**Background**

A maker of plastic toy parts wants to sell a finished toy of its own: a remote control robot puppy for children of 3 to 8. It should do tricks on command, sing, and survive rough hands. Price matters a great deal; this is a low-cost toy. The maker plans 200,000 a year.

**Goals**

- Walk forward and backward, and cover a metre forward within 40 s.
- Sit, do push-ups and do a handstand.
- Hold any pose without drawing on the battery.
- Obey the maker's existing card remote (38 kHz infrared), clapping, and a touch on the head. Play sounds and light its eyes.
- Play for 30 minutes on one charge, recharged from the maker's USB charging lead.

**Constraints**

- Standing, it fits in 200 mm long, 120 mm wide and 190 mm high, and weighs at most 400 g.
- It is used on hard, dry indoor floors and table tops.
- A child will hold or force its legs. A forced leg must give way, hurt nobody and work again afterwards.
- It must pass a 70 N pull on a leg or the tail, a 110 N push on the back, and 20 N on a paw, an ear or the face, without shedding a piece.
- The battery may be reached only with a tool.
- The maker's moulds open straight, with one side slide at most.
- Assembly is by hand, by people who learn the job in a day. A piece or plug that could do harm in the wrong place must not fit there.

---

## What the tricks ask of the legs

Walking, sitting and a handstand need the front and rear legs to move independently, but left and right can move together. The longest lever is the rear leg, 71 mm from hip to tyre contact. At the 400 g limit, with half the weight on one axle and the leg level, it needs 0.4 × 9.81 / 2 × 0.071 = 0.14 N m.

A child is the harder load: 20 N at a front paw, 64 mm from the shoulder, makes 1.3 N m. The drive can't be built for that cheaply, so it has to slip.

## Two axles, four legs

| Choice | Taken | Alternative, and why it loses |
|---|---|---|
| Leg drive | One motor per pair of legs, on a cross axle | Four drives: each box is 18 mm deep, so 72 mm across. At the 120 mm limit, legs and walls leave about 69 mm |
| | | One motor and cranks: front and rear can't move apart, so it can't sit |
| Moving forward | Free front rollers; rear rollers that a pawl stops from rolling back | Plain feet: pairs of legs slide back as far as they push |
| Reduction | Worm and three spur stages | Spurs only: at 3 to 1 a stage, the worm's 24 to 1 takes three more stages, and holding a pose takes current |
| Supply | Two AAA nickel cells | One lithium cell: lighter, but it needs protection and charge control |

Each gearbox lies beside the other, turned end for end, so both drives share all their pieces. The battery lies below them and the main board above.

## A step without steering

The hips swing from 25° forward to the standing angle. The rear tyre then sweeps 71 × (sin 24° + sin 1°) = 30 mm. The ratchet may lose one tooth of twelve, π × 11 / 12 = 3 mm, and the torso's tipping takes about 2 mm more, which leaves 25 mm a step.

For walking backward, the front paws carry rubber pads level with the tyres. These paws stand 12° toe-up, so the pads grip only when the leg swings back past 12°. The rear paws then slide on their hard toes.

## The drive, and where it gives way

A 130-size motor turns at 8,500 rpm free. The train gives 24 × 2.6 × 3 × 2.6 = 487 to 1, so the axle turns at 105°/s. Behind cells, fuse and bridge the motor stalls at 2 mN m. With 30 % efficiency that is 0.002 × 487 × 0.3 = 0.29 N m.

| Torque at the axle | N m |
|---|---|
| Needed, leg level | 0.14 |
| Clutch starts to lift | 0.21 |
| Clutch lets go | 0.25 |
| Motor stalls | 0.29 |

At 0.14 N m the speed falls to 105 × (1 − 0.14 / 0.29) = 54°/s.

The output gear turns freely on the axle and drives it through a toothed ring, pressed by a spring. The spring has a rate of 4.82 N/mm and is squeezed 5.5 mm, so it presses with 26.5 N. At 0.25 N m the output teeth carry 0.25 / 0.0091 = 27 N. A rigid drive would give them 1.3 / 0.0091 = 140 N under the child's 20 N.

The worm's lead angle is 4.8°, so it holds a pose while friction stays above about 0.08.

The axle is 4 mm hexagon bar with one corner milled off. Hubs, cup and position sensor have the same missing corner, so they go on one way only.

## Shells that close round the axles

The torso's seam passes through both axles. The leg hubs lie in half bores, and the back shell drops behind their 12.5 mm flanges and keeps them in. In the same way, the ears slide into slots that open on the head's seam, and closing the head traps them.

Head and torso walls are 1.6 mm, and leg walls 1.3 mm. Outer skins have 1.5° of draft in legs, ears and torso, but 1° on the flats behind the legs. Only the worm, the tail and the inner ear halves need a slide.

| Pieces | Material | Process and what it asks |
|---|---|---|
| Body, head, leg, ear and paw pieces, gearboxes | ABS | Injection moulded; straight draw but for the inner ears, bosses for tapping screws |
| Eye lens, receiver window | PC | Injection moulded; milky, passes light or infrared |
| Tail | TPE | Injection moulded; soft enough to draw through the rump |
| Worm, second and output gear, clutch cup, hubs, rollers | Acetal | Injection moulded; drawn along the axis, except the worm |
| Worm wheel, third gear, clutch ring, pawls | PA6 | Injection moulded; each runs against acetal |
| Tyres, grip pads | Rubber | Die-cut from strip, so flat |
| Axles | Free-cutting steel | Sawn hexagon bar, turned ends, milled flat |
| Clutch springs | Spring steel | Coiled, closed ends |
| Boards | FR4 | Etched and soldered |

Motors, sensors, switch, speaker, microphone, receiver, battery, gear pins, clips and screws are bought. The 49 tapping screws are all 2.2 mm, in four lengths.

## Wires and plugs that can't do harm

The legs have no wires. The head's harness passes through the hollow neck. A switch plugged into a motor's socket would short its bridge, so battery, switch and motors have different plugs: two-pole at 2 mm pitch, three-pole, and two-pole at 2.5 mm. The two motors share a plug type. Swapping them only sends the wrong legs to their stops, where the clutch slips, and the last test shows it.

## Building and opening it

1. Fill and close the gearboxes, then add axle, greased clutch, spring, cup and sensor.
2. Build face, rear head, ears and paws. Close the head and the legs.
3. Draw in the tail, drop on the collar and screw the head to the back.
4. Seat switch, drives and board in the belly. Press on both legs of an axle at once, in a press whose nests hold the belly one way round and are cut to each leg with its paw, so that they take it only in its own place. I estimate about 500 N, so a ring in each outer leg shell takes the force to the hub.
5. Plug in the leads, close the torso with six screws, fit the battery and test every action.

For service, the battery comes out behind one captive screw. Six screws open the torso with the legs still on.

## Check against the brief

| Target | Verdict |
|---|---|
| 200 × 120 × 190 mm | Met: about 177 × 105 × 171 |
| 400 g | To be weighed; estimated at 300 to 350 g |
| A metre in 40 s | To be tested on hard floors and table tops. Two 25° swings at 54°/s take 0.93 s for 25 mm, so 37 s without slip |
| Backward, sit, push-ups | To be tested. Level legs draw about half the 1 A stall current, right at the motor's 0.5 A fuse, so slow repeats may trip it. The fuse has to be rated anew, above that draw but still opening at a stall |
| Handstand | To be tested, and only with the nose on the floor; on its paws alone it would topple. With all 400 g on the front legs, the clutch holds only to a lever of 0.21 / (0.4 × 9.81) = 0.053 m, less than a level leg, so the shoulders' torque through the whole rise has to be worked out. I ask the buyer whether a handstand propped on the nose will do, as I know no cheap way to balance the dog on two paws |
| Holds a pose unpowered | To be tested with the grease, which lowers friction |
| Remote, clap, touch, sound, eyes | Provided; range to be tested |
| 30 minutes | To be tested. 2.4 V × 0.5 Ah / 2.4 W = 0.5 h, with nothing in hand, so it needs AAA cells of more than 500 mAh |
| USB recharging | Not shown yet. The battery unplugs through the belly, but the maker must say whether its lead fits this plug and suits two nickel cells |
| Forced leg gives way | Missed in two cases: the clutch limits a paw to 0.25 / 0.064 = 4 N when a pair is forced, but doesn't act when one leg is twisted against its partner, or when a leg is forced on past its end stop. Each leg needs a sprung catch on its hub that slips somewhere above the clutch's 0.25 N m and locks again in one position only. Its upper limit and its hold in the 70 N pull have to be worked out, and four catches add cost. A tucked leg still meets the belly just past its stop and gives way no further, so that push has to be tested, as has the drive's work after many slips |
| 70 N on a leg | To be tested. The thigh screw sees 107 N, or 107 / (π × 2.2 × 6.3) = 2.5 MPa on its thread; the hub's flange presses on the back shell with 3 MPa |
| 70 N on the tail | To be tested; flange, screws and washers are there to hold it, and the hollow stem sees 70 / (π / 4 × (9.6² − 4.6²)) = 1.3 MPa |
| 110 N on the back | To be tested. The clutches slip and the dog settles on its belly |
| 20 N on paw, ear, face | To be tested. A paw's arch sees about 17 MPa |
| Battery behind a tool | Met: captive screw |
| One slide per mould | Met: one each for worm, tail and inner ears, none elsewhere |
| No harmful misfit | Met for axle pieces and for battery, switch and motor plugs; to be checked for the plugs of the sensors and the eye board; missed for the legs, as each fits on any axle end. Only the nests of the press keep them apart, so it must be checked that no leg can be pushed on by hand. If one can, each axle end, its hub and its leg need a key of their own |
| Job learned in a day | To be tried with new workers |
| Rough hands | To be tested, with falls from a table top |
| Low cost | Not costed; pieces, moulds and assembly have to be priced at 200,000 a year |

I accept two more weaknesses. The dog can't steer, because legs share axles. The long screw bosses may leave faint sinks on the back.

One hazard stays open. Front and rear legs can meet where their swings overlap, so the controller must keep them apart. The force on a finger caught there, or between leg and belly, has to be worked out.

The model that follows still has legs without catches. It can't be released until it has them.

design.py (build123d, millimetres) builds the pieces and their assembly, and ends with product, the parts list, where each made piece names the folder of its shop programs. Its other words: bodies: what moves as one, the first standing still; joins: how the copies of a body hold; joints: a tree, each at 0 in the pose drawn; flexible: thin and springy; couples: gears, screws, belts and cables; followers: pushed along until they touch; cables: drawn only; order: each copy with the way it comes from, and how far; show: about six seconds of the product at work; in_place: wound, tied or threaded where it sits; yearly: how many are made in a year; spec: the ratings, loads, sizes and flows of such a product; turn: leaves its place by turning; drives: what moves each axis; balances: it walks, flies, swims or balances. Part 1 of 3:

FILE: design.py
"""Remote control robot puppy: moulded shells, two worm-geared leg drives, lit eyes, speaker and a rechargeable battery."""
import math
from functools import cache

from build123d import *


ADD, CUT, KEEP = Mode.ADD, Mode.SUBTRACT, Mode.INTERSECT

# ---- Mouldings and their screws
WALL, LIMB_WALL, RIB, SKIN_RIB = 1.6, 1.3, 1.2, 1  # SKIN_RIB: behind a glossy face
DRAFT, SKIN_DRAFT = 0.6, 1.5
PLAY = 0.1  # a side, between mouldings that don't move
LIP, LIP_HIGH = 0.85, 1.2  # tongue in the seams of head and torso
SCREW, PILOT, CLEAR = 2.2, 1.7, 2.4  # ST2.2 tapping screws
BOSS, WELL, WELL_BOSS, SEAT = 4.4, 4.8, 7.0, 1.8  # SEAT: plastic under a screw's head
PILOT_STEP = 6  # a long boss is cored to the skin, by a pin that is thicker so far

# ---- Skeleton. The dog looks along -y, and +x is its left.
SHOULDER_HIGH, WHEELBASE, BACK_SLOPE = 61.5, 67, 3
NECK_AT, HEAD_TILT = (0, -9, 92), 8
LEG_SEAM = 33.5  # from the middle to the seam of each leg
FORE_SWING, BACK_SWING = {"front": 80, "rear": 70}, {"front": 75, "rear": 95}  # tucked any further, paws and cuffs would meet the belly
OVERRUN = 2  # from the ends of the swing on to the stops
TORSO = Location((0, 0, SHOULDER_HIGH), (BACK_SLOPE, 0, 0))  # its seam is z = 0, and holds both axles
HEAD = Location(NECK_AT, (90 + HEAD_TILT, 0, 0))  # its seam is z = 0; y is up, z forward
SIDEWAYS = Plane.YZ.location  # legs and drives: x back, y up, z to the dog's left
TURNED = Pos(0, WHEELBASE, 0) * Rot(0, 0, 180)  # the rear drive is the front one turned round
SHOULDER, HIP = TORSO.position, (TORSO * Pos(0, WHEELBASE, 0)).position

# ---- Skin. Rows are the control points of smooth outlines; "full" is 2 for an ellipse and more for a squarer section.
# z, half width, bottom, top, widest at, full above, full below
HEAD_SEAM = (0, 35.5, 2, 78.3, 29, 2.3, 2.6)
FACE_ROWS = (HEAD_SEAM, (9, 35.2, 2.3, 78, 29, 2.3, 2.6), (19, 33.5, 2.6, 72, 29, 2.2, 2.4), (28, 30, 6.5, 62, 29.5, 2.1, 2.3),
             (39, 27, 14, 55, 34, 2.1, 2.2), (50, 20, 22, 51, 37, 2.1, 2.1), (57, 9.5, 28.5, 45, 37, 2.1, 2))
SKULL_ROWS = (HEAD_SEAM, (-6, 35.3, 2.2, 78, 29, 2.3, 2.6), (-24, 30, 8, 73.5, 31, 2, 2.4), (-34.5, 20.5, 20, 61.5, 36.5, 2, 2.1), (-38.3, 10, 34, 51, 42, 2, 2))
# z, half width, front, back, widest at, full behind, full in front
COLLAR_ROWS = ((63, 28.5, -33.5, 21, -6, 2.1, 2.1), (78, 26, -33.2, 19, -7, 2.1, 2.1), (92, 23.5, -32.9, 17, -8, 2, 2), (103, 22, -32, 13.5, -9, 2, 2))
PAW_ROWS = ((-13.5, 15.3, -21.2, 14.2, -3, 2.8, 2.6), (-12.5, 16.4, -22.5, 15.4, -3, 2.8, 2.6), (-8, 17, -23.3, 16, -3, 2.8, 2.6),
            (-3.5, 15.5, -22, 15.5, -3, 2.8, 2.6), (-0.8, 13.8, -18.5, 14.2, -2, 2.8, 2.6), (0, 11.5, -14, 12, -1, 2.8, 2.6))
PAW_ROOM_ROWS = ((-13.5, 13.5, -19.3, 12.7, -3, 2.8, 2.6), (-9, 13.4, -19.2, 12.6, -3, 2.8, 2.6), (-3.5, 13.2, -18.9, 12.4, -3, 2.8, 2.6), (-1.6, 11.3, -14, 11, -2, 2.8, 2.6))
# y, half width, height above the seam, depth below it, full above, full below
TORSO_ROWS = ((-32, 9, 18, 6, 2.4, 2.6), (-25.5, 22.5, 29, 16, 2.6, 2.9), (-13, 26.5, 34, 24.5, 3, 3.1), (5, 26, 32, 28, 2.9, 3.1), (25, 25.5, 30, 29, 2.5, 3.1),
              (45, 26.5, 35, 27.5, 2.5, 3.1), (66, 27, 39, 25, 2.3, 3.1), (85.5, 27.5, 33, 22.5, 2.2, 2.9), (93, 20, 16, 14, 2.1, 2.6))
# height, front, back, outside the seam, inside it, full outside, full inside
THIGH_ROWS = {
    "front": ((16, -6.5, 6, 3.5, 4, 2.1, 3), (10, -15.5, 15, 8, 4.7, 2.1, 3), (-2, -17, 18, 11.5, 4.7, 2.1, 3), (-15, -20, 14, 11.5, 4.4, 2.1, 3),
              (-25.5, -24, 5, 10.5, 6.5, 2.1, 2.6), (-35, -28, -1, 8.5, 7, 2.1, 2.4), (-41, -25, -9, 5, 5, 2.2, 2.2)),
    "rear": ((17, -6, 7, 3.5, 4, 2.1, 3), (10, -16, 16, 8, 4.7, 2.1, 3), (-1, -18, 18, 12, 4.7, 2.1, 3), (-16, -14, 16, 11.5, 4.3, 2.1, 3),
             (-26, -8, 29, 10.5, 7, 2.1, 2.6), (-36, 3, 41, 8.5, 7.5, 2.1, 2.3), (-45.5, 16, 39, 4.5, 5, 2.2, 2.2))}
CUFF_ROWS = {
    "front": ((26, -2, 11, 8, 5, 2.2, 2.4), (18, -8.5, 16, 13, 10.5, 2.3, 2.6), (8, -11.5, 16.5, 14.5, 12, 2.4, 2.7), (1.5, -14, 17, 14.5, 12, 2.5, 2.8), (0, -13, 15.5, 13, 11, 2.5, 2.8)),
    "rear": ((26, -7, 6, 8, 5, 2.2, 2.4), (17, -13, 12, 13, 10.5, 2.3, 2.6), (8, -13, 14.5, 14.5, 12, 2.4, 2.7), (1.5, -13.5, 16.5, 14.5, 12, 2.5, 2.8), (0, -12, 15.5, 13, 11, 2.5, 2.8))}
EAR_ROWS = ((17, -8.5, 8.5, 3, 3.3, 2.1, 2.3), (9, -16.5, 16.5, 8, 3.8, 2.1, 2.3), (-4, -17, 17, 9, 2.6, 2.2, 2.5), (-20, -14, 14, 7, 3.8, 2.2, 2.3),
            (-36, -11, 11, 3.5, 4, 2.2, 2.1), (-43.5, -6, 6, 2.4, 2.4, 2.1, 2.1))

# ---- Head
NECK_R = 20.5
CREST = ((0.5, 17, 11, 11), (0.9, 9.6, 8.5, 15.5), (1.3, 5.8, 7.5, 17.5))  # steps: height, half width, reach on the brow, end on the nape
CREST_SLANT, CREST_START, CROWN_Y = 35, 62, 61.5
HEAD_SCREWS = [(s * x, y) for x, y in ((13, 72.5), (28.5, 22.5)) for s in (1, -1)]
HEAD_SCREW_SEAT, CROWN_PILOT, CHEEK_PILOT = 3, 7.5, 24
BROW = Location((0, 48.5, 9), (-40, 0, 0))  # in the head: the visor and all that lies behind it face along its z
SILL = BROW * Rot(10, 0, 0)
VISOR_RIM = ((21, 80), (17, 72.8), (13, 66), (10.8, 59), (11.3, 53), (14.5, 47.8), (19, 45), (26, 43.6), (60, 42))  # z, y in the head
VISOR_SILL = ((0, -5.9), (7, -6.3), (15, -7.9), (22.5, -10.3), (28.5, -12.5), (38, -16))  # x, y
VISOR_CORNER = 8
VISOR_GATE = Vector(30.9, -2.8, 3.7)  # under its rim
VISOR_SCREWS = [(4.5, -2.5), (-4.5, -2.5)]
EYE_X, EYE_SIZE = 16.5, (6.7, 8.8)
LENS_THICK, LENS_BAND = 1.2, 20
LAMP_X, TUBE_BORE = 15, 9.5
BAFFLE_Z, BAFFLE_FEET, EYE_BOARD_Z = 9.5, ((7, 16.5), (12, -14.5)), 5.5
BAFFLE_OUTLINE = ((0, 9), (5, 9), (5, 18.2), (8.5, 18.2), (24.5, 7), (24.5, -7), (13.5, -16.3), (0, -16.3))  # notched for the receiver's lead
EYE_BOARD_SIZE, EYE_BOARD_Y, EYE_BOARD_CORNER, BOARD_THICK = (42, 26), -5.5, 5, 1.2
NOSE_AT, NOSE_SIZE = (0, 49, 47.3), (9.8, 7.2, 8.4)
NOSE_POCKET, NOSE_SCREW_Y, NOSE_SEAT, NOSE_GRIP = (13, 3.4), 50.7, 43.5, 3
WINDOW_SIZE, WINDOW_FLANGE = (8, 6.5), 1.3
RECEIVER_SIZE, RECEIVER_LENS, RECEIVER_Y, RECEIVER_Z = (5, 2.8, 7), 1.9, 71.7, -1.7  # it lies in the window, lens up
SLOTS, SLOT_WIDE, SLOT_RIM = ((55.5, 12), (49.5, 21), (43.5, 21), (37.5, 12)), 1.8, 0.4  # y, length; each lies in a shallow recess
MIC_Y, MIC_HOLE, MIC_D, MIC_LONG, MIC_Z = 65.5, 2, 6, 2.7, -23.5
SPEAKER_Y, SPEAKER_D, SPEAKER_Z, SPEAKER_RIM, SPEAKER_DEEP, MAGNET_D = 45.5, 27, -30, 2, 7.5, 14
CLAMP_SCREWS = [(18, SPEAKER_Y), (-18, SPEAKER_Y)]
FOIL_SIZE, FOIL_Z, FOIL_THICK, FOIL_LEAD_Y = (15, 14), -11, 0.1, 74.7
NECK_OVAL, NECK_WALL, NECK_FLANGE, NECK_FLANGE_Z = (13, 8.5), 2, 3, WALL + 0.2
NECK_SCREW_X, NECK_BOSS_HIGH, NECK_WAY = 8, 7, (8, 11)

# ---- Ears
EAR_AT, EAR_SPLAY, EAR_YAW = (34.1, 52.7, -13.4), 16, 7
EAR_SEAT = Pos(EAR_AT) * Rot(0, 0, EAR_SPLAY) * Rot(0, 90 + EAR_YAW, 0)  # in the head: x back along the slot, z out
EAR = EAR_SEAT * Rot(0, 0, -HEAD_TILT)
KEY_WIDE, KEY_FRONT, KEY_BACK, KEY_DEEP, KEY_SHOULDER = 9, 11.4, 2.6, 9.4, (13, Location((0, 0, -6), (0, -EAR_YAW - 1.5, 0)))
KEY_FLANGE, KEY_POCKET, RAIL_FRONT, RAIL_BACK = 2.4, (7, -6.2), 9, 15  # the pocket: length, place
EAR_PIN_Y, EAR_WEB, PANEL_PEGS, PEG = -33, (51, -7.5), [(0, -7), (0, -22)], 2  # the web: length, place
PANEL_OUTLINE = ((0, 8), (6.5, 7), (9.8, 2), (9.2, -9), (6.8, -22), (3.8, -30), (0, -32.5))
PANEL_SUNK, PANEL_PROUD, EAR_WALL = 0.8, 0.4, 1.8

# ---- Torso, collar and tail
COLLAR_TOP, COLLAR_FOOT = (97.3, 13), (85.3, 29)  # height over the floor, slope
COLLAR_DECK = 1.5
TURRET_Y, TURRET_R = -7.3, 21.4
PAD_X, PAD_R, PAD_FOOT, PAD_BLEND = 28.3, 16.5, (21.5, 17), 5  # the flats behind the legs
TORSO_SCREWS = [(s * x, y) for x, y in ((12.4, -24), (21.3, 31), (12, 85.5)) for s in (1, -1)]
TORSO_PILOTS = (9, 16, 20.5)  # of the front, middle and rear bosses
TAIL_PATH = ((73.5, 29, 19), (77, 34.5, 11), (81, 40.5, 7.6), (87, 46, 7.6), (95, 48.8, 7.6), (102, 48.2, 9.4), (106.5, 46.8, 9.6), (108.5, 46, 6))  # y, z, across
TAIL_Y, TAIL_STEM, TAIL_CORE, TAIL_SEAT, TAIL_FLANGE, TAIL_SCREW_X = 76.8, 9.6, (4.6, 34), 26.5, (13, 2.2), 9.5  # core: across, up to; flange: across, thick
WASHER = (2.7, 8, 0.8)  # DIN 9021 M2.5
BAY_WIDE, BAY_Y, BAY_ROOF, BAY_TOP = 23, (6, 62), -12.9, -11.7  # for two AAA cells
DOOR_LEDGE, DOOR_THICK, DOOR_SCREW_Y, DOOR_EAR, DOOR_SEAT = 1.1, 1.3, 0.5, 8, -23.6
INSERT_Z, INSERT, KEEPER = -22, (2, 3.5, 3), (2, 4.5, 0.5)  # thread, across, high; the keeper makes the door's screw captive
TONGUE_WIDE, TONGUE_LONG, TONGUE_Z = 7, 2.3, -23.3
CELL_D, CELL_LONG, BATTERY_Y, CELL_Z, PLUG_SIZE, PLUG_AT = 10.5, 45, 36, -18.4, (13, 6, 4), (0, 9.5, -21.1)
LEAD_AT, LEAD_WAY, LEAD_WAY_AT, TIE_Z, TIE_BAND = (10, 57.7), (6, 6.6), (7.9, 58.3), -10.5, (1, 2.5)  # from the bay up to the main board; the way passes a JST PHR-2
SWITCH_Y, SWITCH_Z, SWITCH_BODY, SWITCH_SCREW_X, SWITCH_KNOB, SWITCH_THROW = 71, -16.5, (10.6, 5.6, 3.5), 7.5, 3, 3
BOARD_Z, BOARD_HALF, BOARD_Y = 15, 18.5, (24, 57)  # each half of the board lies behind one gearbox

MAIN_SOCKETS = {"battery": (3.6, 51.5, 90), "switch": (15.2, 51.5, 90), "front motor": (13.5, 39.6, 90), "rear sensor": (14.5, 28.8, 90),
                "rear motor": (-6.7, 28.6, 0), "front sensor": (-15.2, 19, 270), "head": (-3, 17, 90)}
EYE_SOCKETS = {"head": (0, -9.5, 0), "speaker": (-14, -9.5, 0), "microphone": (14, -9.5, 180), "foil": (-14, -4, 0), "receiver": (0, 9.5, 0)}
PH_HIGH, EH_HIGH, PICOBLADE_HIGH = 8, 8.1, 6  # JST PH, JST EH and Molex PicoBlade, mated, over the board
PH_PITCH, EH_PITCH = 2, 2.5

# ---- Legs and paws
ANKLE_Y, TOE_UP = {"front": -22, "rear": 23}, {"front": 12, "rear": 0}
THIGH_SCREW, CUFF_SCREW, THIGH_PIN = (0, -11.5), (1, 8.5), (0, 9)
THIGH_SEAT, CUFF_SEAT, SPIGOT = -2.2, 3, 0.8
THRUST_D, THRUST_BORE = 6.8, 4.6  # the ring in each outer shell, round the head of the hub's screw
PAW_OUT, PAW_WIDEST = 2, -8
TOES, TOE_DEEP, TOE_WIDE = (24, 62, 122), 1.0, 6  # creases, in degrees from straight ahead
PAW_SEAM = (0.4, 0.2)  # wide, deep; the seam along the middle of each paw is a groove in one moulding
ARCH_THICK, ARCH_WALL, ARCH_ROOM, LIMB_RIB, CROSS_RIB = 6, 1.8, 7, 1.1, 16
SOLE_TOP, SOLE_BOTTOM, TREAD_BOTTOM, TREAD_SIZE, TREAD_Y = -12.1, PAW_ROWS[0][0], -15.3, (23, 27), -4.5
SOLE_SCREW_Y, GRIP_Y, GRIP_SIZE, GRIP_CORNER, GRIP_THICK, GRIP_SUNK = -6, -13.3, (14, 5.5), 2, 1.5, 0.3
ROLLER_AT, ROLLER_D, ROLLER_WIDE, STUB_D, STUB_END = (6, -11), 11, 10, 2, 7.3  # y, z
TYRE_SEAT, TYRE_BORE, TYRE_WIDE = 7, 6.8, 3
RATCHET_TEETH, RATCHET_R, RATCHET_TOOTH, RATCHET_WIDE = 12, 4.4, 0.8, 3
PAWL_REACH, PAWL_WIDE, PAWL_THICK, HOOK_ANGLE, HOOK_DEEP = 7.3, 2, 1.2, 110, 0.8  # the hook lies past the tangent from its pivot, so the load draws it in

# ---- Drive: x from the axle toward the motor, y up
DRIVE_X, BOX_DEEP, BOX_WALL = 9.4, 9, 1.2
FINE, COARSE, SHIFT, BACKLASH = 0.5, 0.7, 0.35, 0.05  # modules; profile shift of the pinions; thinning of each tooth
WHEEL_TEETH, PINION_TEETH, SECOND_TEETH, THIRD_TEETH, OUTPUT_TEETH = 24, 10, 26, 30, 26
RATIO = WHEEL_TEETH * SECOND_TEETH * THIRD_TEETH * OUTPUT_TEETH / PINION_TEETH ** 3  # 487 : 1
WORM_R, WORM_LONG, WORM_X, WORM_BORE, WORM_THINNED = 3, 9, 20.2, 1.95, 0.08  # single start, lead angle 4.8 degrees: it locks itself
WHEEL_X, SECOND_WAY = 14.5, 163
WHEEL_Z, SECOND_Z, THIRD_Z, OUTPUT_Z = (-1.8, 1), (5.2, 7.1), (1.75, 4.8), (-4.4, 1)  # the second pinion passes over the worm wheel's teeth, at any end play
END_PLAY, RUN = 0.2, 0.2  # along and across running mouldings
GEAR_PLAY, TIGHT = 0.05, 0.05  # of the gears on their pins; the interference of a press fit
PIN_D, PIN_LONG, PIN_Z, PIN_SEAT = 2, 18, -9.2, (1.98, 4.5)  # ISO 2338; the seat that it is pressed in: across, deep
MOTOR_X, MOTOR_CAN, MOTOR_NOSE, MOTOR_TAIL, MOTOR_SHAFT = 22, (20, 15, 25), (6, 1.6), (10, 2), (2, 9.5)  # 130 size
BOX_SCREWS, BOX_DOWELS, DOWEL_HIGH = [(-10.7, -8.2), (17, -8.2), (13.7, 18.7)], [(9.5, -9.2), (-11.8, 3.2)], 5.5
BOX_OUTLINE = ((-14, -11.6, 3.4), (48.4, -11.6, 2), (48.4, 11.6, 2), (23.3, 11.6, 1), (23.3, 14.5, 4), (15.2, 22, 3.5), (-14, 21.5, 9.6))  # x, y, radius
CRADLE_X, MOTOR_WINDOW = -10, (26, 6.5)
TAB_X, TAB_Y, TAB_WIDE, BOARD_REST_X = 52.5, 11, 6.4, 25.2  # the main board is screwed on the tab, and lies on a rib at its other end
AXLE_AF, AXLE_FLAT, AXLE_LONG, AXLE_CHAMFER, GROOVE_WIDE = 4, 1.9, 63.6, 0.7, 0.7  # the flat takes off one corner, so that hubs, cup and sensor go on one way only
AXLE_CORNER = AXLE_AF / math.sqrt(3)
SLEEVE_D, SLEEVE_BORE, SLEEVE_END, JOURNAL_D, JOURNAL_END = 12, 8, -9.6, 7.5, 9.3
DOG_HIGH, DOG_FOOT, DOG_TOP, RING_THICK, RING_HUB = 1, 2.6, 0.6, 2, 6.6  # with GREASE on its dogs and ears, the clutch starts to lift at 0.21 N m and lets go at 0.25
SPRING_WIRE, SPRING_D, SPRING_COILS, SPRING_FREE, SPRING_FITTED = 1, 9, 4, 15, 9.5  # 27 N as fitted
CUP_D, CUP_FLOOR, CUP_BOSS, RING_EAR = 14.6, 1.5, 4.5, 3
CLIP = (3.2, 7, 0.6)  # DIN 6799 3.2
SENSOR_X, SENSOR_SIZE, SENSOR_ROTOR, SENSOR_FOOT, SENSOR_SCREW = -16.8, (12, 14, 2.5), 7.5, (5, 1), -9  # the foot: wide, thick
HUB_START, HUB_X, FLANGE_D, FLANGE_END, HUB_D, HUB_AF, HUB_FLAT, HUB_END, LUG_R = 20, 22.5, 12.5, 26.2, 9.5, 8, 3.9, 38.5, 10
HUB_EASED = 5  # so far the socket for the axle has draft
LUG_HALF, SADDLE_X, STOP_Y, STOP_WIDE, STIFFENER_Y = 18, 24.5, 8.7, 2, 11.5

DRIVE = Pos(DRIVE_X, 0, 0) * SIDEWAYS
DRIVES = [TORSO * DRIVE, TORSO * TURNED * DRIVE]
SPRING_Z = SLEEVE_END - RING_THICK - SPRING_FITTED
CLIP_Z = (JOURNAL_END, SPRING_Z - CUP_FLOOR - CLIP[2])
CUP_RIM, CUP_SLOT_END = SLEEVE_END - END_PLAY, SLEEVE_END - RING_THICK - DOG_HIGH - 2 * END_PLAY
BOARD_SCREWS = [(DRIVE_X, TAB_X), (-DRIVE_X, WHEELBASE - TAB_X)]
HUB_SHOULDER, SENSOR_SEAT = PAD_X + 0.3, -SENSOR_SIZE[0] / 2
PAWL_AT = (ROLLER_AT[0] - PAWL_REACH, ROLLER_AT[1])
TORSO_HEAD = TORSO.inverse() * HEAD
UPRIGHT = Rot(-90, 0, 0)  # in the head: z up the neck


def slope(angle):
    return math.tan(math.radians(angle))


def polar(r, angle):
    return Vector(r, 0).rotate(Axis.Z, angle)


def heading(way):
    return math.degrees(math.atan2(way.Y, way.X))


def third_centre(second):
    """Where the third gear meshes with both the second gear and the output gear."""
    to_output, to_second = COARSE * (PINION_TEETH + OUTPUT_TEETH) / 2, FINE * (PINION_TEETH + THIRD_TEETH) / 2
    spread = math.acos((to_output ** 2 + second.length ** 2 - to_second ** 2) / (2 * to_output * second.length))
    return polar(to_output, heading(second) + math.degrees(spread))


WHEEL_AT = Vector(WHEEL_X, WORM_R + FINE * WHEEL_TEETH / 2)
SECOND_AT = WHEEL_AT + polar(FINE * (PINION_TEETH + SECOND_TEETH) / 2, SECOND_WAY)
THIRD_AT = third_centre(SECOND_AT)
GEAR_PINS = [WHEEL_AT, SECOND_AT, THIRD_AT]
LEAD, WORM_SEAT = math.pi * FINE, WORM_X - MOTOR_X + MOTOR_SHAFT[1]


def ankle(end):
    """The underside of a leg's cuff, from the leg's axis: so high that the roller stands on the floor."""
    tilt = Rot(0, 0, -TOE_UP[end])
    roller = (tilt * Pos(*ROLLER_AT)).position
    return Pos(ANKLE_Y[end], ROLLER_D / 2 - roller.Y - AXES[end].Z) * tilt


AXES = {"front": SHOULDER, "rear": HIP}


# ---- Sculpted bodies

def inset(rows, wall, outward, open_start=False):
    """The rows of the surface that lies wall inside these. outward: the way in which each size grows."""
    start, end = rows[0][0], rows[-1][0]
    way, moved = math.copysign(1, end - start), []
    for k, row in enumerate(rows):
        along = (row[0] - start) / (end - start)
        shift = wall * (-along if open_start else 1 - 2 * along)
        before, after = rows[max(k - 1, 0)], rows[min(k + 1, len(rows) - 1)]
        sizes = list(row)
        sizes[0] += way * shift
        for i, sign in enumerate(outward, 1):
            flare = sign * (after[i] - before[i]) / abs(after[0] - before[0])
            sizes[i] -= sign * (wall * math.hypot(1, flare) - shift * flare)
        moved.append(sizes)
    return moved


def faired(rows, round_start=False, round_end=False):
    """Rows along the cubic B-spline that has these as its control points, closest at its ends. A round end stops just short of its tip."""
    spans = len(rows) - 3
    knots = [0] * 3 + list(range(spans + 1)) + [spans] * 3
    first, last, count, fine = 0.04 * round_start, spans - 0.04 * round_end, max(3 * spans, 8), []
    for t in (first + (last - first) * (0.2 * k / count + 0.8 * math.sin(math.pi * k / count / 2) ** 2) for k in range(count + 1)):
        span = min(int(t), spans - 1)
        points = list(rows[span:span + 4])
        for level in (1, 2, 3):
            for j in range(3, level - 1, -1):
                share = (t - knots[span + j]) / (knots[span + j + 4 - level] - knots[span + j])
                points[j] = [a + (b - a) * share for a, b in zip(points[j - 1], points[j])]
        fine.append(points[3])
    return fine


def oval(angle, full):
    """A point of the unit superellipse."""
    c, s = math.cos(math.radians(angle)), math.sin(math.radians(angle))
    r = (abs(c) ** full + abs(s) ** full) ** (-1 / full)
    return r * c, r * s


def ring(z, half, y0, y1, mid, above, below, creases=()):
    """A closed section across z. creases: the angles from -y at which it is pinched, on both sides."""
    count, points = 72 if creases else 32, []
    for angle in (360 * k / count for k in range(count)):
        c, s = oval(angle - 90, above if 90 < angle < 270 else below)
        pinch = 1 - sum(TOE_DEEP / half * math.exp(-((min(angle, 360 - angle) - crease) / TOE_WIDE) ** 2) for crease in creases)
        points.append((half * c * pinch, mid + s * pinch * (y1 - mid if s > 0 else mid - y0), z))
    return Wire([Edge.make_spline(points, periodic=True, parameters=list(range(count + 1)))])


def stack(rows, wall=0, dome=False, creases=()):
    """A solid lofted along z, cut square at its first row and, without a dome, at its last."""
    rows = inset(rows, wall, (1, -1, 1), open_start=True)
    if dome:
        z, _, _, _, mid, *full = rows[-1]
        rows.append([z, 0, mid, mid, mid, *full])
    return Solid.make_loft([ring(*row, creases) for row in faired(rows, round_end=dome)])


def half_body(rows, side, wall=0, flat_end=False):
    """The half of a body that lies on one side of its seam, z = 0, lofted along y with draft all round."""
    rows = inset([(y, x0, x1, out, n_out) if side > 0 else (y, x0, x1, inside, n_in) for y, x0, x1, out, inside, n_out, n_in in rows], wall, (-1, 1, 1))
    tips = [[y, (x0 + x1) / 2, (x0 + x1) / 2, 0, full] for y, x0, x1, _, full in (rows[0], rows[-1])]
    start, end, lean, past, arches = rows[0][0], rows[-1][0], slope(SKIN_DRAFT), 0.4, []
    for y, x0, x1, high, full in faired([tips[0], *rows] + [tips[1]] * (not flat_end), True, not flat_end):
        points = []
        for c, s in (oval(180 * k / 16, full) for k in range(17)):
            z = (high + past) * abs(s) - past
            points.append(((x0 + x1) / 2 + ((x1 - x0) / 2 - lean * z) * c, y + lean * z * (start + end - 2 * y) / abs(end - start), side * z))
        arches.append(Wire([Edge.make_spline(points, parameters=list(range(17))), Edge.make_line(points[-1], points[0])]))
    return Solid.make_loft(arches).split(Plane.XY, Keep.TOP if side > 0 else Keep.BOTTOM)


def seam_face(form):
    return form.faces().filter_by(Plane.XY).sort_by(lambda face: abs(face.center().Z))[0]


def slanted(high, angle):
    return Plane(Location((0, 0, high), (angle, 0, 0)))


@cache
def skull(side, wall=0):
    """The bare head before (1) or behind (-1) its seam."""
    return stack(FACE_ROWS if side > 0 else SKULL_ROWS, wall, dome=True)


@cache
def brow(wall=0):
    """The face, seen from the visor."""
    return BROW.inverse() * skull(1, wall)


@cache
def head_form(side, wall=0):
    """A half of the head with its neck."""
    with BuildPart() as neck:
        with Locations(UPRIGHT):
            Cylinder(NECK_R - wall, 28)
        split(bisect_by=Plane(Location((0, wall, 0), (-90 - side, 0, 0))))
        split(bisect_by=Plane.XY, keep=Keep.TOP if side > 0 else Keep.BOTTOM)
    with BuildPart() as form:
        add(skull(side, wall))
        add(neck.part)
    return form.part


@cache
def trunk(side, wall=0):
    """The bare torso above (1) or below (-1) its seam."""
    return half_body([(y, -half, half, *rest) for y, half, *rest in TORSO_ROWS], side, wall)


@cache
def torso_form(side, wall=0):
    """The back (1) or the belly (-1), with the flats for the legs and, on the back, the turret inside the collar."""
    foot_r, foot_x = PAD_FOOT
    with BuildPart() as pad:
        with BuildSketch():
            with BuildLine():
                Polyline((PAD_X - wall, PAD_R - wall / 2), (PAD_X - wall, 0), (15 - wall, 0), (15 - wall, foot_r - wall), (foot_x - wall, foot_r - wall))
                SagittaArc((foot_x - wall, foot_r - wall), (PAD_X - wall, PAD_R - wall / 2), -0.4)
            make_face()
            fillet(vertices().group_by(Axis.X)[-1].sort_by(Axis.Y)[-1], 2 - wall / 2)
        revolve(axis=Axis.X)
    leaning = (Pos(PAD_X, 0, 0) * Rot(0, -side, 0) * Pos(-PAD_X, 0, 0) * Rot(-90 * side, 0, 0) * pad.part).split(Plane.XY, Keep.TOP if side > 0 else Keep.BOTTOM)
    with BuildPart() as form:
        add(trunk(side, wall))
        with Locations(*[Pos(0, y) * Rot(0, 0, turn) for y in (0, WHEELBASE) for turn in (0, 180)]):
            add(leaning)
        if not wall:
            skin = faces().filter_by(GeomType.BSPLINE).sort_by(SortBy.AREA)[-1]
            fillet(skin.edges().filter_by(lambda edge: abs(edge.center().Z) > 1 and abs(edge.center().X) > foot_x), PAD_BLEND)
        if side > 0:
            split(bisect_by=Plane(TORSO.inverse() * slanted(*COLLAR_FOOT).location).offset(-wall), keep=Keep.BOTTOM)
            turret = Solid.make_cone(TURRET_R - wall + 1, TURRET_R - wall - 0.3, 36, Plane((0, TURRET_Y, 3 - wall), x_dir=(0, 1, 0)))
            add(turret.split(Plane(TORSO_HEAD * UPRIGHT).offset(-COLLAR_DECK - wall), Keep.BOTTOM))
    return form.part


@cache
def leg_form(end, side, wall=0):
    """A left leg outside (1) or inside (-1) its seam: the thigh, and the cuff that flares out of it."""
    with BuildPart() as form:
        add(half_body(THIGH_ROWS[end], side, wall))
        add(ankle(end) * half_body(CUFF_ROWS[end], side, wall, flat_end=True))
    return form.part


@cache
def ear_form(side, wall=0):
    return half_body(EAR_ROWS, side, wall)


# ---- Features that mouldings share

def post(d, z0, z1, *places, draft=DRAFT, mode=ADD):
    """Round posts, d across at z0 and wider by their draft toward z1."""
    plane, long = Plane((0, 0, z0), x_dir=(1, 0, 0), z_dir=(0, 0, z1 - z0)), abs(z1 - z0)
    with Locations(*places or [(0, 0)]):
        add(Solid.make_cone(d / 2, d / 2 + long * slope(draft), long, plane) if draft else Solid.make_cylinder(d / 2, long, plane), mode=mode)


def bore(d, z0, z1, *places):
    post(d, z0, z1, *places, draft=0, mode=CUT)


def pilot(mouth, end, *places):
    """Holes for tapping screws, a little wider at the mouth."""
    post(PILOT + 0.05 - 2 * min(abs(end - mouth), 10) * slope(DRAFT), end, mouth, *places, mode=CUT)


def stepped_pilot(end, *places):
    """A pilot from the seam to the skin."""
    post(CLEAR, PILOT_STEP, 0, *places, mode=CUT)
    pilot(PILOT_STEP, end, *places)


def lead_in(d, z, way, *places, size=0.3):
    """A chamfer in the mouth of a bore that runs from z in that way."""
    post(d - 0.2, z + way * (size + 0.1), z - way * 0.1, *places, draft=45, mode=CUT)


def block(wide, long, z0, z1, *places, r=0, draft=DRAFT, mode=ADD):
    """Ribs, pads or pockets, wide x long at z0 and larger by their draft toward z1."""
    ends = []
    for z, more in ((z0, 0), (z1, abs(z1 - z0) * slope(draft))):
        face = Face.make_rect(wide + 2 * more, long + 2 * more, Plane.XY.offset(z))
        ends.append((face.fillet_2d(r + more, face.vertices()) if r else face).outer_wire())
    with Locations(*places or [(0, 0)]):
        add(Solid.make_loft(ends, ruled=True), mode=mode)


def hexagon(across, flat, z0, z1, mode=ADD, draft=0, turn=0):
    """A hexagon whose top corner is cut off at flat, smaller by its draft toward z1."""
    with BuildSketch(Plane.XY.offset(z0).rotated((0, 0, turn))) as section:
        RegularPolygon(across / 2, 6, major_radius=False, rotation=90)
        split(bisect_by=Plane.XZ.offset(-flat))
    extrude(section.sketch, z1 - z0, taper=draft, mode=mode)


def axle_socket(mouth, end, tight=TIGHT, lead=0.4):
    """A bore for the axle, with its lead-in."""
    hexagon(AXLE_AF - tight, AXLE_FLAT - tight / 2, mouth, end, CUT)
    hexagon(AXLE_AF - tight + 2 * lead, AXLE_FLAT - tight / 2 + lead, mouth, mouth + math.copysign(lead + 0.1, end - mouth), CUT, draft=45)


def both_sides(points):
    """An outline from its half that starts on x = 0."""
    return [(-x, y) for x, y in points[:0:-1]] + list(points)


def layer(outer, inner, outline):
    """What lies between two nested bodies, within a prism."""
    with BuildPart() as between:
        add(outer)
        add(outline, mode=KEEP)
        add(inner, mode=CUT)
    return between.part


def mirrored(part, about=Plane.XY):
    with BuildPart() as other:
        mirror(part, about=about)
    return other.part


# ---- Head

@cache
def crested(side):
    """A half of the head with the three steps of the crest, which run from the brow over the crown to the nape."""
    with BuildPart() as half:
        add(head_form(side))
        for rise, wide, brow, nape in CREST:
            if side > 0:
                plane, outline = Plane.ZX.offset(CROWN_Y).rotated((0, 90, 0)), ring(0, wide, -brow, brow, 0, 2.6, 2.6)
            else:
                way = Vector(0, 0, -1).rotate(Axis.X, CREST_SLANT)
                plane, outline = Plane(way * 35, x_dir=(-1, 0, 0), z_dir=way), ring(0, wide, nape, 2 * CREST_START - nape, CREST_START, 2.5, 2.5)
            add(skull(side, -rise) & Solid.extrude(plane * Face(outline), plane.z_dir * 35))
    return half.part


def visor_window(gap=0):
    """The opening for the visor: before its rim, and above its sill."""
    with BuildPart() as window:
        with BuildSketch(Plane.ZY.offset(-40)):
            with BuildLine():
                rim = Spline(*[(z + gap, y) for z, y in VISOR_RIM])
                Polyline(rim @ 1, (VISOR_RIM[-1][0] + gap, VISOR_RIM[0][1]), rim @ 0)
            make_face()
        extrude(amount=80)
        with BuildSketch(Plane(SILL).offset(-20)):
            with BuildLine():
                sill = Spline(*[(x, y + gap) for x, y in both_sides(VISOR_SILL)])
                Polyline(sill @ 1, ((sill @ 1).X, 40), ((sill @ 0).X, 40), sill @ 0)
            make_face()
        extrude(amount=80, mode=KEEP)
        fillet(edges().filter_by(GeomType.BSPLINE).sort_by(SortBy.LENGTH)[-1], VISOR_CORNER - gap)
    return window.part


def eye_prisms(more=0):
    with BuildPart() as eyes:
        for hand in (1, -1):
            for z in (BAFFLE_Z, 30):
                with BuildSketch(Plane.XY.offset(z)), Locations((hand * EYE_X, 0)):
                    Ellipse(*[r + more + (20 - z) * slope(DRAFT) for r in EYE_SIZE])
            loft(ruled=True)
    return eyes.part


def window_notch(more=0):
    """The notch in the crown for the receiver window. Its sides close in downward, so the window can't be pushed in."""
    wide, long = WINDOW_SIZE
    top = HEAD_SEAM[3]
    with BuildPart() as notch:
        for z, half in ((-LIP_HIGH - 1, wide / 2 + more + 0.15), (long + more, wide / 2 + more)):
            with BuildSketch(Plane.XY.offset(z)):
                Polygon((-half + 1.2, top - 5), (half - 1.2, top - 5), (half + 0.3, top + 3), (-half - 0.3, top + 3), align=None)
        loft(ruled=True)
    return notch.part


def neck_hole(more=0):
    with BuildPart() as hole:
        with BuildSketch(Plane(UPRIGHT).offset(-4)):
            Ellipse(NECK_OVAL[0] + more, NECK_OVAL[1] + more)
        extrude(amount=7)
    return hole.part


def ear_slots():
    """Open to the seam, so that each ear's key slides in before the head is closed. Its shoulder and its flange wedge on the step."""
    with BuildPart() as slots:
        for wide, floor in ((KEY_WIDE, Pos(0, 0, -KEY_DEEP - 1)), KEY_SHOULDER):
            half = wide / 2 + PLAY
            with BuildSketch(Plane(EAR_SEAT).offset(1)) as mouth:
                Polygon((KEY_BACK + PLAY, -half), (KEY_BACK + PLAY, half), (-KEY_FRONT - 4, half + 0.3), (-KEY_FRONT - 4, -half - 0.3), align=None)
            add(extrude(mouth.sketch, 12, dir=-Plane(EAR_SEAT).z_dir, mode=Mode.PRIVATE).split(Plane(EAR_SEAT * floor)))
        mirror(about=Plane.YZ)
    return slots.part


def make_face_shell():
    with BuildPart() as room:
        add(head_form(1, WALL))
        post(BOSS, 0, 40, *HEAD_SCREWS, mode=CUT)
        block(6, SKIN_RIB, 10, 40, *[(x + math.copysign(4.2, x), y) for x, y in HEAD_SCREWS[2:]], mode=CUT)
        post(WELL_BOSS, NOSE_SEAT - NOSE_GRIP, 60, (0, NOSE_SCREW_Y), mode=CUT)
    with BuildPart() as shell:
        add(crested(1))
        add(room.part, mode=CUT)
        extrude(seam_face(skull(1, LIP)) - seam_face(skull(1, WALL - 0.05)) - Face.make_rect(2 * NECK_R + 2, 20), LIP_HIGH, dir=(0, 0, -1))
        add(visor_window(), mode=CUT)
        with Locations(BROW * Pos(VISOR_GATE + (0, 0, 1.3))):  # a dimple in the seat clears the pip of the visor's gate
            Sphere(1.5, mode=CUT)
        add(window_notch(PLAY), mode=CUT)
        add(neck_hole(PLAY), mode=CUT)
        pilot(0, CROWN_PILOT, *HEAD_SCREWS[:2])
        stepped_pilot(CHEEK_PILOT, *HEAD_SCREWS[2:])
        post(BOSS + 0.4, NOSE_SEAT, 60, (0, NOSE_SCREW_Y), mode=CUT)
        bore(CLEAR, NOSE_SEAT - NOSE_GRIP, NOSE_SEAT, (0, NOSE_SCREW_Y))
    return shell.part


def make_skull_shell():
    with BuildPart() as inside:
        post(SPEAKER_D + 2.6, SPEAKER_Z + SPEAKER_RIM, -45, (0, SPEAKER_Y), draft=SKIN_DRAFT)
        post(MIC_D + 2.2, MIC_Z + MIC_LONG, -45, (0, MIC_Y), draft=SKIN_DRAFT)
        post(BOSS, SPEAKER_Z + SPEAKER_DEEP, -45, *CLAMP_SCREWS)
        block(3, RIB, SPEAKER_Z + SPEAKER_RIM, -45, *[(x - math.copysign(2.6, x), y) for x, y in CLAMP_SCREWS])
        post(SPEAKER_D + 2 * PLAY, SPEAKER_Z, SPEAKER_Z + 4, (0, SPEAKER_Y), draft=SKIN_DRAFT, mode=CUT)
        post(SPEAKER_D - 2.8, -46, SPEAKER_Z, (0, SPEAKER_Y), draft=SKIN_DRAFT, mode=CUT)
        bore(MIC_D + PLAY, MIC_Z, 0, (0, MIC_Y))
        post(MIC_D - 2.6, -46, MIC_Z, (0, MIC_Y), draft=SKIN_DRAFT, mode=CUT)
        post(WELL_BOSS, 1, -40, *HEAD_SCREWS)
        block(6, SKIN_RIB, -2, -40, *[(x + math.copysign(5.5, x), y) for x, y in HEAD_SCREWS[2:]])
    with BuildPart() as rails:
        with BuildSketch(Plane(EAR_SEAT).offset(-KEY_DEEP)):
            half = KEY_SHOULDER[0] / 2 + 2
            Polygon((-RAIL_FRONT, -half), (RAIL_BACK, -half - 0.4), (RAIL_BACK, half + 0.4), (-RAIL_FRONT, half), align=None)
        extrude(amount=KEY_DEEP)
        mirror(about=Plane.YZ)
    with BuildPart() as recesses:
        for y, long in SLOTS:
            block(long + 2 * SLOT_RIM + 0.4, SLOT_WIDE + 2 * SLOT_RIM, SPEAKER_Z, -45, (0, y), r=1.1)
        add(skull(-1, SLOT_RIM - 0.1), mode=CUT)
    with BuildPart() as room:
        add(head_form(-1, WALL))
        add([inside.part, rails.part], mode=CUT)
    with BuildPart() as shell:
        add(crested(-1))
        add(room.part, mode=CUT)
        extrude(seam_face(skull(-1, LIP - PLAY)) - seam_face(skull(-1, WALL + 0.3)) - Face.make_rect(2 * NECK_R + 1, 19), LIP_HIGH + PLAY, dir=(0, 0, -1), mode=CUT)
        add([ear_slots(), neck_hole(PLAY), recesses.part], mode=CUT)
        post(WELL, -HEAD_SCREW_SEAT, -45, *HEAD_SCREWS, mode=CUT)
        bore(CLEAR, 0, -HEAD_SCREW_SEAT, *HEAD_SCREWS)
        pilot(SPEAKER_Z + SPEAKER_DEEP, SPEAKER_Z + 1.5, *CLAMP_SCREWS)
        bore(MIC_HOLE, MIC_Z, -45, (0, MIC_Y))
        for y, long in SLOTS:
            block(long + 0.4, SLOT_WIDE - 0.4, -45, SPEAKER_Z, (0, y), r=0.6, draft=SKIN_DRAFT, mode=CUT)
    return shell.part


def make_visor():
    """It goes in from the front and seats on its bevelled edges."""
    with BuildPart() as bosses:
        post(BOSS - 0.2, BAFFLE_Z, 30, *VISOR_SCREWS)
        add(brow(LIP), mode=KEEP)
    with BuildPart() as visor:
        add(layer(brow(), brow(WALL), BROW.inverse() * visor_window(0.02)))
        add(bosses.part)
        pilot(BAFFLE_Z, BAFFLE_Z + 12.6, *VISOR_SCREWS)
        add(eye_prisms(PLAY), mode=CUT)
    return visor.part


def make_eye_lens():
    """Two eyes on a band that lies behind the visor."""
    with BuildPart() as band:
        block(70, LENS_BAND, 30, BAFFLE_Z)
        add(brow(WALL + PLAY), mode=KEEP)
    with BuildPart() as lens:
        add([brow() & eye_prisms(), band.part])
        add(brow(WALL + PLAY + LENS_THICK), mode=CUT)
        bore(BOSS + 0.6, BAFFLE_Z, 30, *VISOR_SCREWS)
    return lens.part


def make_eye_baffle():
    """Its tubes keep each lamp's light on its eye. Its four feet bear inside the face while the screws draw the visor home."""
    lamps = [(LAMP_X, 0), (-LAMP_X, 0)]
    with BuildPart() as feet:
        block(RIB, 2.4, 30, BAFFLE_Z, *[(hand * x, y) for x, y in BAFFLE_FEET for hand in (1, -1)])
        add(brow(WALL + 0.01), mode=KEEP)
    with BuildPart() as baffle:
        post(TUBE_BORE + 2 * RIB, 25, BAFFLE_Z, *lamps)
        add(brow(WALL + LENS_THICK + 2 * PLAY), mode=KEEP)
        add(feet.part)
        with BuildSketch(Plane.XY.offset(BAFFLE_Z)):
            Polygon(*both_sides(BAFFLE_OUTLINE)[1:], align=None)
        extrude(amount=LIMB_WALL, dir=(0, 0, -1))
        post(TUBE_BORE + 2 * RIB + 0.4, EYE_BOARD_Z, BAFFLE_Z - LIMB_WALL, *lamps)
        post(BOSS + 0.4, EYE_BOARD_Z, BAFFLE_Z - LIMB_WALL, *VISOR_SCREWS)
        post(TUBE_BORE, 25, 0, *lamps, mode=CUT)
        bore(CLEAR, 0, BAFFLE_Z, *VISOR_SCREWS)
    return baffle.part


def make_nose():
    wide, high, long = NOSE_SIZE
    with BuildPart() as nose:
        with Locations(NOSE_AT):
            add(Solid.make_sphere(1, Plane.ZY).transform_geometry(Matrix([[wide, 0, 0, 0], [0, high, 0, 0], [0, 0, long, 0]])))
        add(skull(1, -0.05), mode=CUT)
        block(*NOSE_POCKET, NOSE_AT[2] + long / 2, NOSE_SEAT - 5, (0, NOSE_SCREW_Y), r=1.5, mode=CUT)
        post(BOSS, NOSE_SEAT, NOSE_AT[2] + long / 2 + 1, (0, NOSE_SCREW_Y))
        pilot(NOSE_SEAT, NOSE_SEAT + 9, (0, NOSE_SCREW_Y))
    return nose.part


def make_receiver_window():
    """The receiver slides into a pocket just under its face."""
    (wide, long), (across, thick, deep) = WINDOW_SIZE, RECEIVER_SIZE
    front, high = long + WINDOW_FLANGE, thick + RECEIVER_LENS + 2 * PLAY
    with BuildPart() as flange:
        block(wide + 2 * WINDOW_FLANGE, 10, front, 0, (0, HEAD_SEAM[3] - 3))
        add(skull(1, WALL + PLAY + LENS_THICK), mode=CUT)
        block(across + 2 * LENS_THICK, high, 0, front, (0, RECEIVER_Y - LENS_THICK + high / 2))
        add(skull(1, WALL + PLAY), mode=KEEP)
    with BuildPart() as window:
        add(skull(1, -CREST[-1][0]) & window_notch())
        add(skull(1, WALL + PLAY + LENS_THICK / 2), mode=CUT)
        add(flange.part)
        block(across + PLAY, high, RECEIVER_Z + deep, 0, (0, RECEIVER_Y - 0.03 + high / 2), mode=CUT)
    return window.part


def make_receiver():
    wide, thick, long = RECEIVER_SIZE
    with BuildPart() as receiver:
        block(wide, thick, 0, long, (0, thick / 2), r=0.3, draft=0)
        with Locations((0, thick, long - wide / 2)):
            Sphere(RECEIVER_LENS)
    return receiver.part


def make_touch_foil():
    with BuildPart() as outline:
        with BuildSketch(Plane.XZ.offset(-CROWN_Y)):
            with Locations((0, FOIL_Z)):
                RectangleRounded(*FOIL_SIZE, 3)
        extrude(amount=-20)
    return layer(skull(-1, WALL + 0.03), skull(-1, WALL + 0.03 + FOIL_THICK), outline.part)

def make_speaker():
    with BuildPart() as speaker:
        with BuildSketch(Plane.XZ):
            Polygon((0, 1.2), (MAGNET_D / 2, 1.8), (SPEAKER_D / 2 - 1.5, 0.5), (SPEAKER_D / 2 - 1.5, 0), (SPEAKER_D / 2, 0), (SPEAKER_D / 2, SPEAKER_RIM),
                    (MAGNET_D / 2, SPEAKER_RIM + 2), (MAGNET_D / 2, SPEAKER_DEEP), (0, SPEAKER_DEEP), align=None)
        revolve(axis=Axis.Z)
    return speaker.part


def make_speaker_clamp():
    with BuildPart() as clamp:
        with BuildSketch():
            SlotCenterToCenter(2 * CLAMP_SCREWS[0][0], 6.5)
            with Locations(*[(x, 0) for x, _ in CLAMP_SCREWS]):
                Circle(CLEAR / 2, mode=CUT)
        extrude(amount=LIMB_WALL)
    return clamp.part


def make_microphone():
    with BuildPart() as capsule:
        post(MIC_D, 0, MIC_LONG, draft=0)
        chamfer(edges().filter_by(GeomType.CIRCLE), 0.3)
    return capsule.part


def make_eye_board():
    """Its parts face backward, along its own z; the two lamps are on the other side."""
    with BuildPart() as board:
        with BuildSketch():
            Rectangle(*EYE_BOARD_SIZE)
            chamfer(vertices().group_by(Axis.Y)[-1], EYE_BOARD_CORNER)
            with Locations(*[(x, y - EYE_BOARD_Y) for x, y in VISOR_SCREWS]):
                Circle(CLEAR / 2, mode=CUT)
        extrude(amount=BOARD_THICK)
    return board.part


def make_neck_pin():
    """The head's two shells close round it, under its flange; two screws draw it down on the torso's turret."""
    a, b = NECK_OVAL
    foot, flange, screws = -COLLAR_DECK, NECK_FLANGE_Z, [(NECK_SCREW_X, 0), (-NECK_SCREW_X, 0)]
    with BuildPart() as pin:
        with BuildSketch(Plane.XY.offset(flange)):
            Ellipse(a + NECK_FLANGE, b + NECK_FLANGE)
        extrude(amount=NECK_WALL)
        for shrunk, z0, z1, mode in ((0, foot, flange, ADD), (NECK_WALL, foot + NECK_WALL, flange + NECK_WALL, CUT)):
            for z, less in ((z0, shrunk + 0.1), (z1, shrunk)):
                with BuildSketch(Plane.XY.offset(z)):
                    Ellipse(a - less, b - less)
            loft(ruled=True, mode=mode)
        post(BOSS, NECK_BOSS_HIGH, foot + NECK_WALL, *screws)
        bore(PILOT, foot, NECK_BOSS_HIGH, *screws)
        block(*NECK_WAY, foot, flange, r=3, mode=CUT)
    return pin.part


# ---- Ears

def panel_prism(more=0):
    with BuildPart() as prism:
        with BuildSketch():
            with BuildLine():
                Spline(*[Vector(x, y) + Vector(x, (y + 12) / 4).normalized() * more for x, y in both_sides(PANEL_OUTLINE)[1:]], periodic=True)
            make_face()
        extrude(amount=15)
    return prism.part


def make_ear_outer():
    with BuildPart() as room:
        add(ear_form(1, EAR_WALL))
        post(BOSS, 0, 12, (0, 0), *PANEL_PEGS, mode=CUT)
        post(BOSS - 0.6, 0, 12, (0, EAR_PIN_Y), mode=CUT)
        block(RIB, EAR_WEB[0], 0, 12, (0, EAR_WEB[1]), mode=CUT)
    with BuildPart() as ear:
        add(ear_form(1))
        add(room.part, mode=CUT)
        add(panel_prism(PLAY) - ear_form(1, PANEL_SUNK), mode=CUT)
        post(PEG, 0, -1.8, (0, EAR_PIN_Y), draft=0)
        pilot(0, 5.8, (0, 0))
        bore(PEG + PLAY, 0, 12, *PANEL_PEGS)
    return ear.part


def make_ear_panel():
    with BuildPart() as pegs:
        post(PEG, 1.5, 12, *PANEL_PEGS, draft=0)
        add(ear_form(1, PANEL_SUNK / 2), mode=KEEP)
    with BuildPart() as panel:
        add(layer(ear_form(1, -PANEL_PROUD), ear_form(1, PANEL_SUNK - 0.03), panel_prism()))
        add(pegs.part)
    return panel.part


@cache
def make_left_ear_inner():
    """Built along its slot. Its key ends in a flange inside the skull; a web, glued to the outer half's, carries the ear on the key."""
    hung, (wide, shoulder), (long, pocket_x) = Rot(0, 0, -HEAD_TILT), KEY_SHOULDER, KEY_POCKET
    key, pin, foot = ((KEY_BACK - KEY_FRONT) / 2, 0), hung * Pos(0, EAR_PIN_Y), -KEY_DEEP - KEY_FLANGE
    with BuildPart() as room:
        add(hung * ear_form(-1, LIMB_WALL))
        post(BOSS + 0.6, 0, -8, (0, 0), pin, mode=CUT)
        block(RIB, EAR_WEB[0], 0, -8, hung * Pos(0, EAR_WEB[1]), mode=CUT)
        block(KEY_BACK + KEY_FRONT, wide, 0, -8, key, r=0.8, draft=0, mode=CUT)
    with BuildPart() as ear:
        block(KEY_BACK + KEY_FRONT - 0.2, wide - 0.2, -KEY_DEEP, -1, key, r=0.8)
        split(bisect_by=Plane(shoulder))
        block(KEY_BACK + KEY_FRONT - 0.4, KEY_WIDE - 0.1, foot, -3, key, r=0.8)
        block(KEY_BACK + RAIL_FRONT - 0.4, wide - 0.4, foot, -KEY_DEEP, ((KEY_BACK - RAIL_FRONT) / 2, 0), r=0.8)
        add(hung * ear_form(-1))
        add(room.part, mode=CUT)
        block(long, KEY_WIDE - 2 * EAR_WALL, -KEY_DEEP, 0, (pocket_x, 0), r=0.5, mode=CUT)
        post(CLEAR, foot, 0, mode=CUT)
        bore(PEG + PLAY, 0, -2.1, pin)
    return ear.part


def make_right_ear_inner():
    return mirrored(make_left_ear_inner(), Plane.YZ)


# ---- Torso, collar and tail

HUB_PLACES = [Pos(0, y) * Rot(0, hand * 90, 0) for y in (0, WHEELBASE) for hand in (1, -1)]
BESIDE_HUBS = [(hand, y, side) for hand in (1, -1) for y in (0, WHEELBASE) for side in (1, -1)]
NECK_SCREWS = [TORSO_HEAD * UPRIGHT * Pos(hand * NECK_SCREW_X, 0, -COLLAR_DECK - WALL) for hand in (1, -1)]
BAY_LONG, BAY_MIDDLE, DOOR_END = BAY_Y[1] - BAY_Y[0], sum(BAY_Y) / 2, BAY_Y[1] + DOOR_LEDGE
SWITCH_SCREWS = [(SWITCH_SCREW_X, SWITCH_Y), (-SWITCH_SCREW_X, SWITCH_Y)]
SENSOR_SCREWS = [(SENSOR_X, SENSOR_SCREW), (-SENSOR_X, WHEELBASE - SENSOR_SCREW)]
TAIL_SCREWS, TAIL_FOOT = [(TAIL_SCREW_X, TAIL_Y), (-TAIL_SCREW_X, TAIL_Y)], TAIL_SEAT - TAIL_FLANGE[1]


def torso_lip(outer, inner, clear):
    """A band along the torso's seam, broken at the flats for the legs."""
    with BuildSketch() as band:
        add(seam_face(trunk(-1, outer)))
        add(seam_face(trunk(-1, inner)), mode=CUT)
        with Locations((0, 0), (0, WHEELBASE)):
            Rectangle(4 * PAD_X, 2 * (PAD_R + 4) + clear, mode=CUT)
    return band.sketch


def hub_notches(d):
    with BuildPart() as notches:
        post(d, HUB_X, PAD_X + 2, *HUB_PLACES, draft=0)
    return notches.part


def lug_room():
    """Where a leg swings further than its lug can above the seam, the stop is sunk by the rest."""
    with BuildPart() as room:
        for end, y in (("front", 0), ("rear", WHEELBASE)):
            for side, swing in ((-1, BACK_SWING[end]), (1, FORE_SWING[end])):
                if sunk := swing + OVERRUN + LUG_HALF - 90:
                    with BuildSketch(Plane.YZ.offset(HUB_X - 0.5)), Locations((y, 0)):
                        Polygon(*[(0, 0), (0, 1), (side * (LUG_R + 0.8), 1), polar(LUG_R + 0.8, 90 - side * (90 + sunk))][::-side], align=None)
                    extrude(amount=FLANGE_END - HUB_X + 0.8)
        mirror(about=Plane.YZ)
    return room.part


def door_prism(more=0, top=BAY_ROOF):
    with BuildPart() as prism:
        block(BAY_WIDE + 2 * (DOOR_LEDGE + more), BAY_LONG + 2 * (DOOR_LEDGE + more), top, -35, (0, BAY_MIDDLE), r=3 + more, draft=0)
    return prism.part


def door_ear(more=0):
    long = BAY_Y[0] - DOOR_SCREW_Y + DOOR_EAR / 2 + 0.3
    with BuildPart() as ear:
        block(DOOR_EAR + 2 * more, long + 2 * more, DOOR_SEAT, -35, (0, BAY_Y[0] + 0.3 - long / 2), r=2 + more)
    return ear.part


def tongue_way():
    """A gap in the bay's wall. The door's tongue hooks in there, and the core reaches through it."""
    with BuildPart() as gap:
        block(TONGUE_WIDE + 0.6, 4, -32, BAY_TOP + 1, (0, BAY_Y[1] + 1))
    return gap.part


def make_back_shell():
    with BuildPart() as room:
        add(torso_form(1, WALL))
        post(BOSS, 0, 45, *TORSO_SCREWS, mode=CUT)
        block(5, SKIN_RIB, 6, 30, *[(x + math.copysign(4, x), y) for x, y in TORSO_SCREWS[2:4]], mode=CUT)
        block(SKIN_RIB, 8, 6, 40, *[(x, y + math.copysign(5.5, y)) for x, y in TORSO_SCREWS[:2] + TORSO_SCREWS[4:]], mode=CUT)
        block(6, RIB, 0.5, 30, *[(hand * (HUB_X + 3), y + side * STIFFENER_Y) for hand, y, side in BESIDE_HUBS], mode=CUT)
        post(TAIL_FLANGE[0] - 0.4, TAIL_SEAT, 45, (0, TAIL_Y), mode=CUT)
        block(2 * TAIL_SCREW_X, SKIN_RIB, TAIL_SEAT, 45, (0, TAIL_Y), mode=CUT)
        post(BOSS - 0.2, TAIL_FOOT, 45, *TAIL_SCREWS, mode=CUT)
    with BuildPart() as shell:
        add(torso_form(1))
        add(room.part, mode=CUT)
        extrude(torso_lip(LIP - PLAY, WALL + 0.3, 0), LIP_HIGH + PLAY, dir=(0, 0, 1), mode=CUT)
        add(hub_notches(HUB_D + 0.3), mode=CUT)
        pilot(0, TORSO_PILOTS[0], *TORSO_SCREWS[:2])
        stepped_pilot(TORSO_PILOTS[1], *TORSO_SCREWS[2:4])
        stepped_pilot(TORSO_PILOTS[2], *TORSO_SCREWS[4:])
        post(TAIL_STEM, 38, TAIL_SEAT, (0, TAIL_Y), mode=CUT)
        lead_in(TAIL_STEM + 0.2, TAIL_SEAT, 1, (0, TAIL_Y))
        pilot(TAIL_FOOT, TAIL_FOOT + 6.5, *TAIL_SCREWS)
        bore(CLEAR + 0.2, -1, 4, *[Pos(place.position) for place in NECK_SCREWS])
        block(*NECK_WAY, -3, 5, Pos((NECK_SCREWS[0].position + NECK_SCREWS[1].position) / 2), r=3, mode=CUT)
    return shell.part
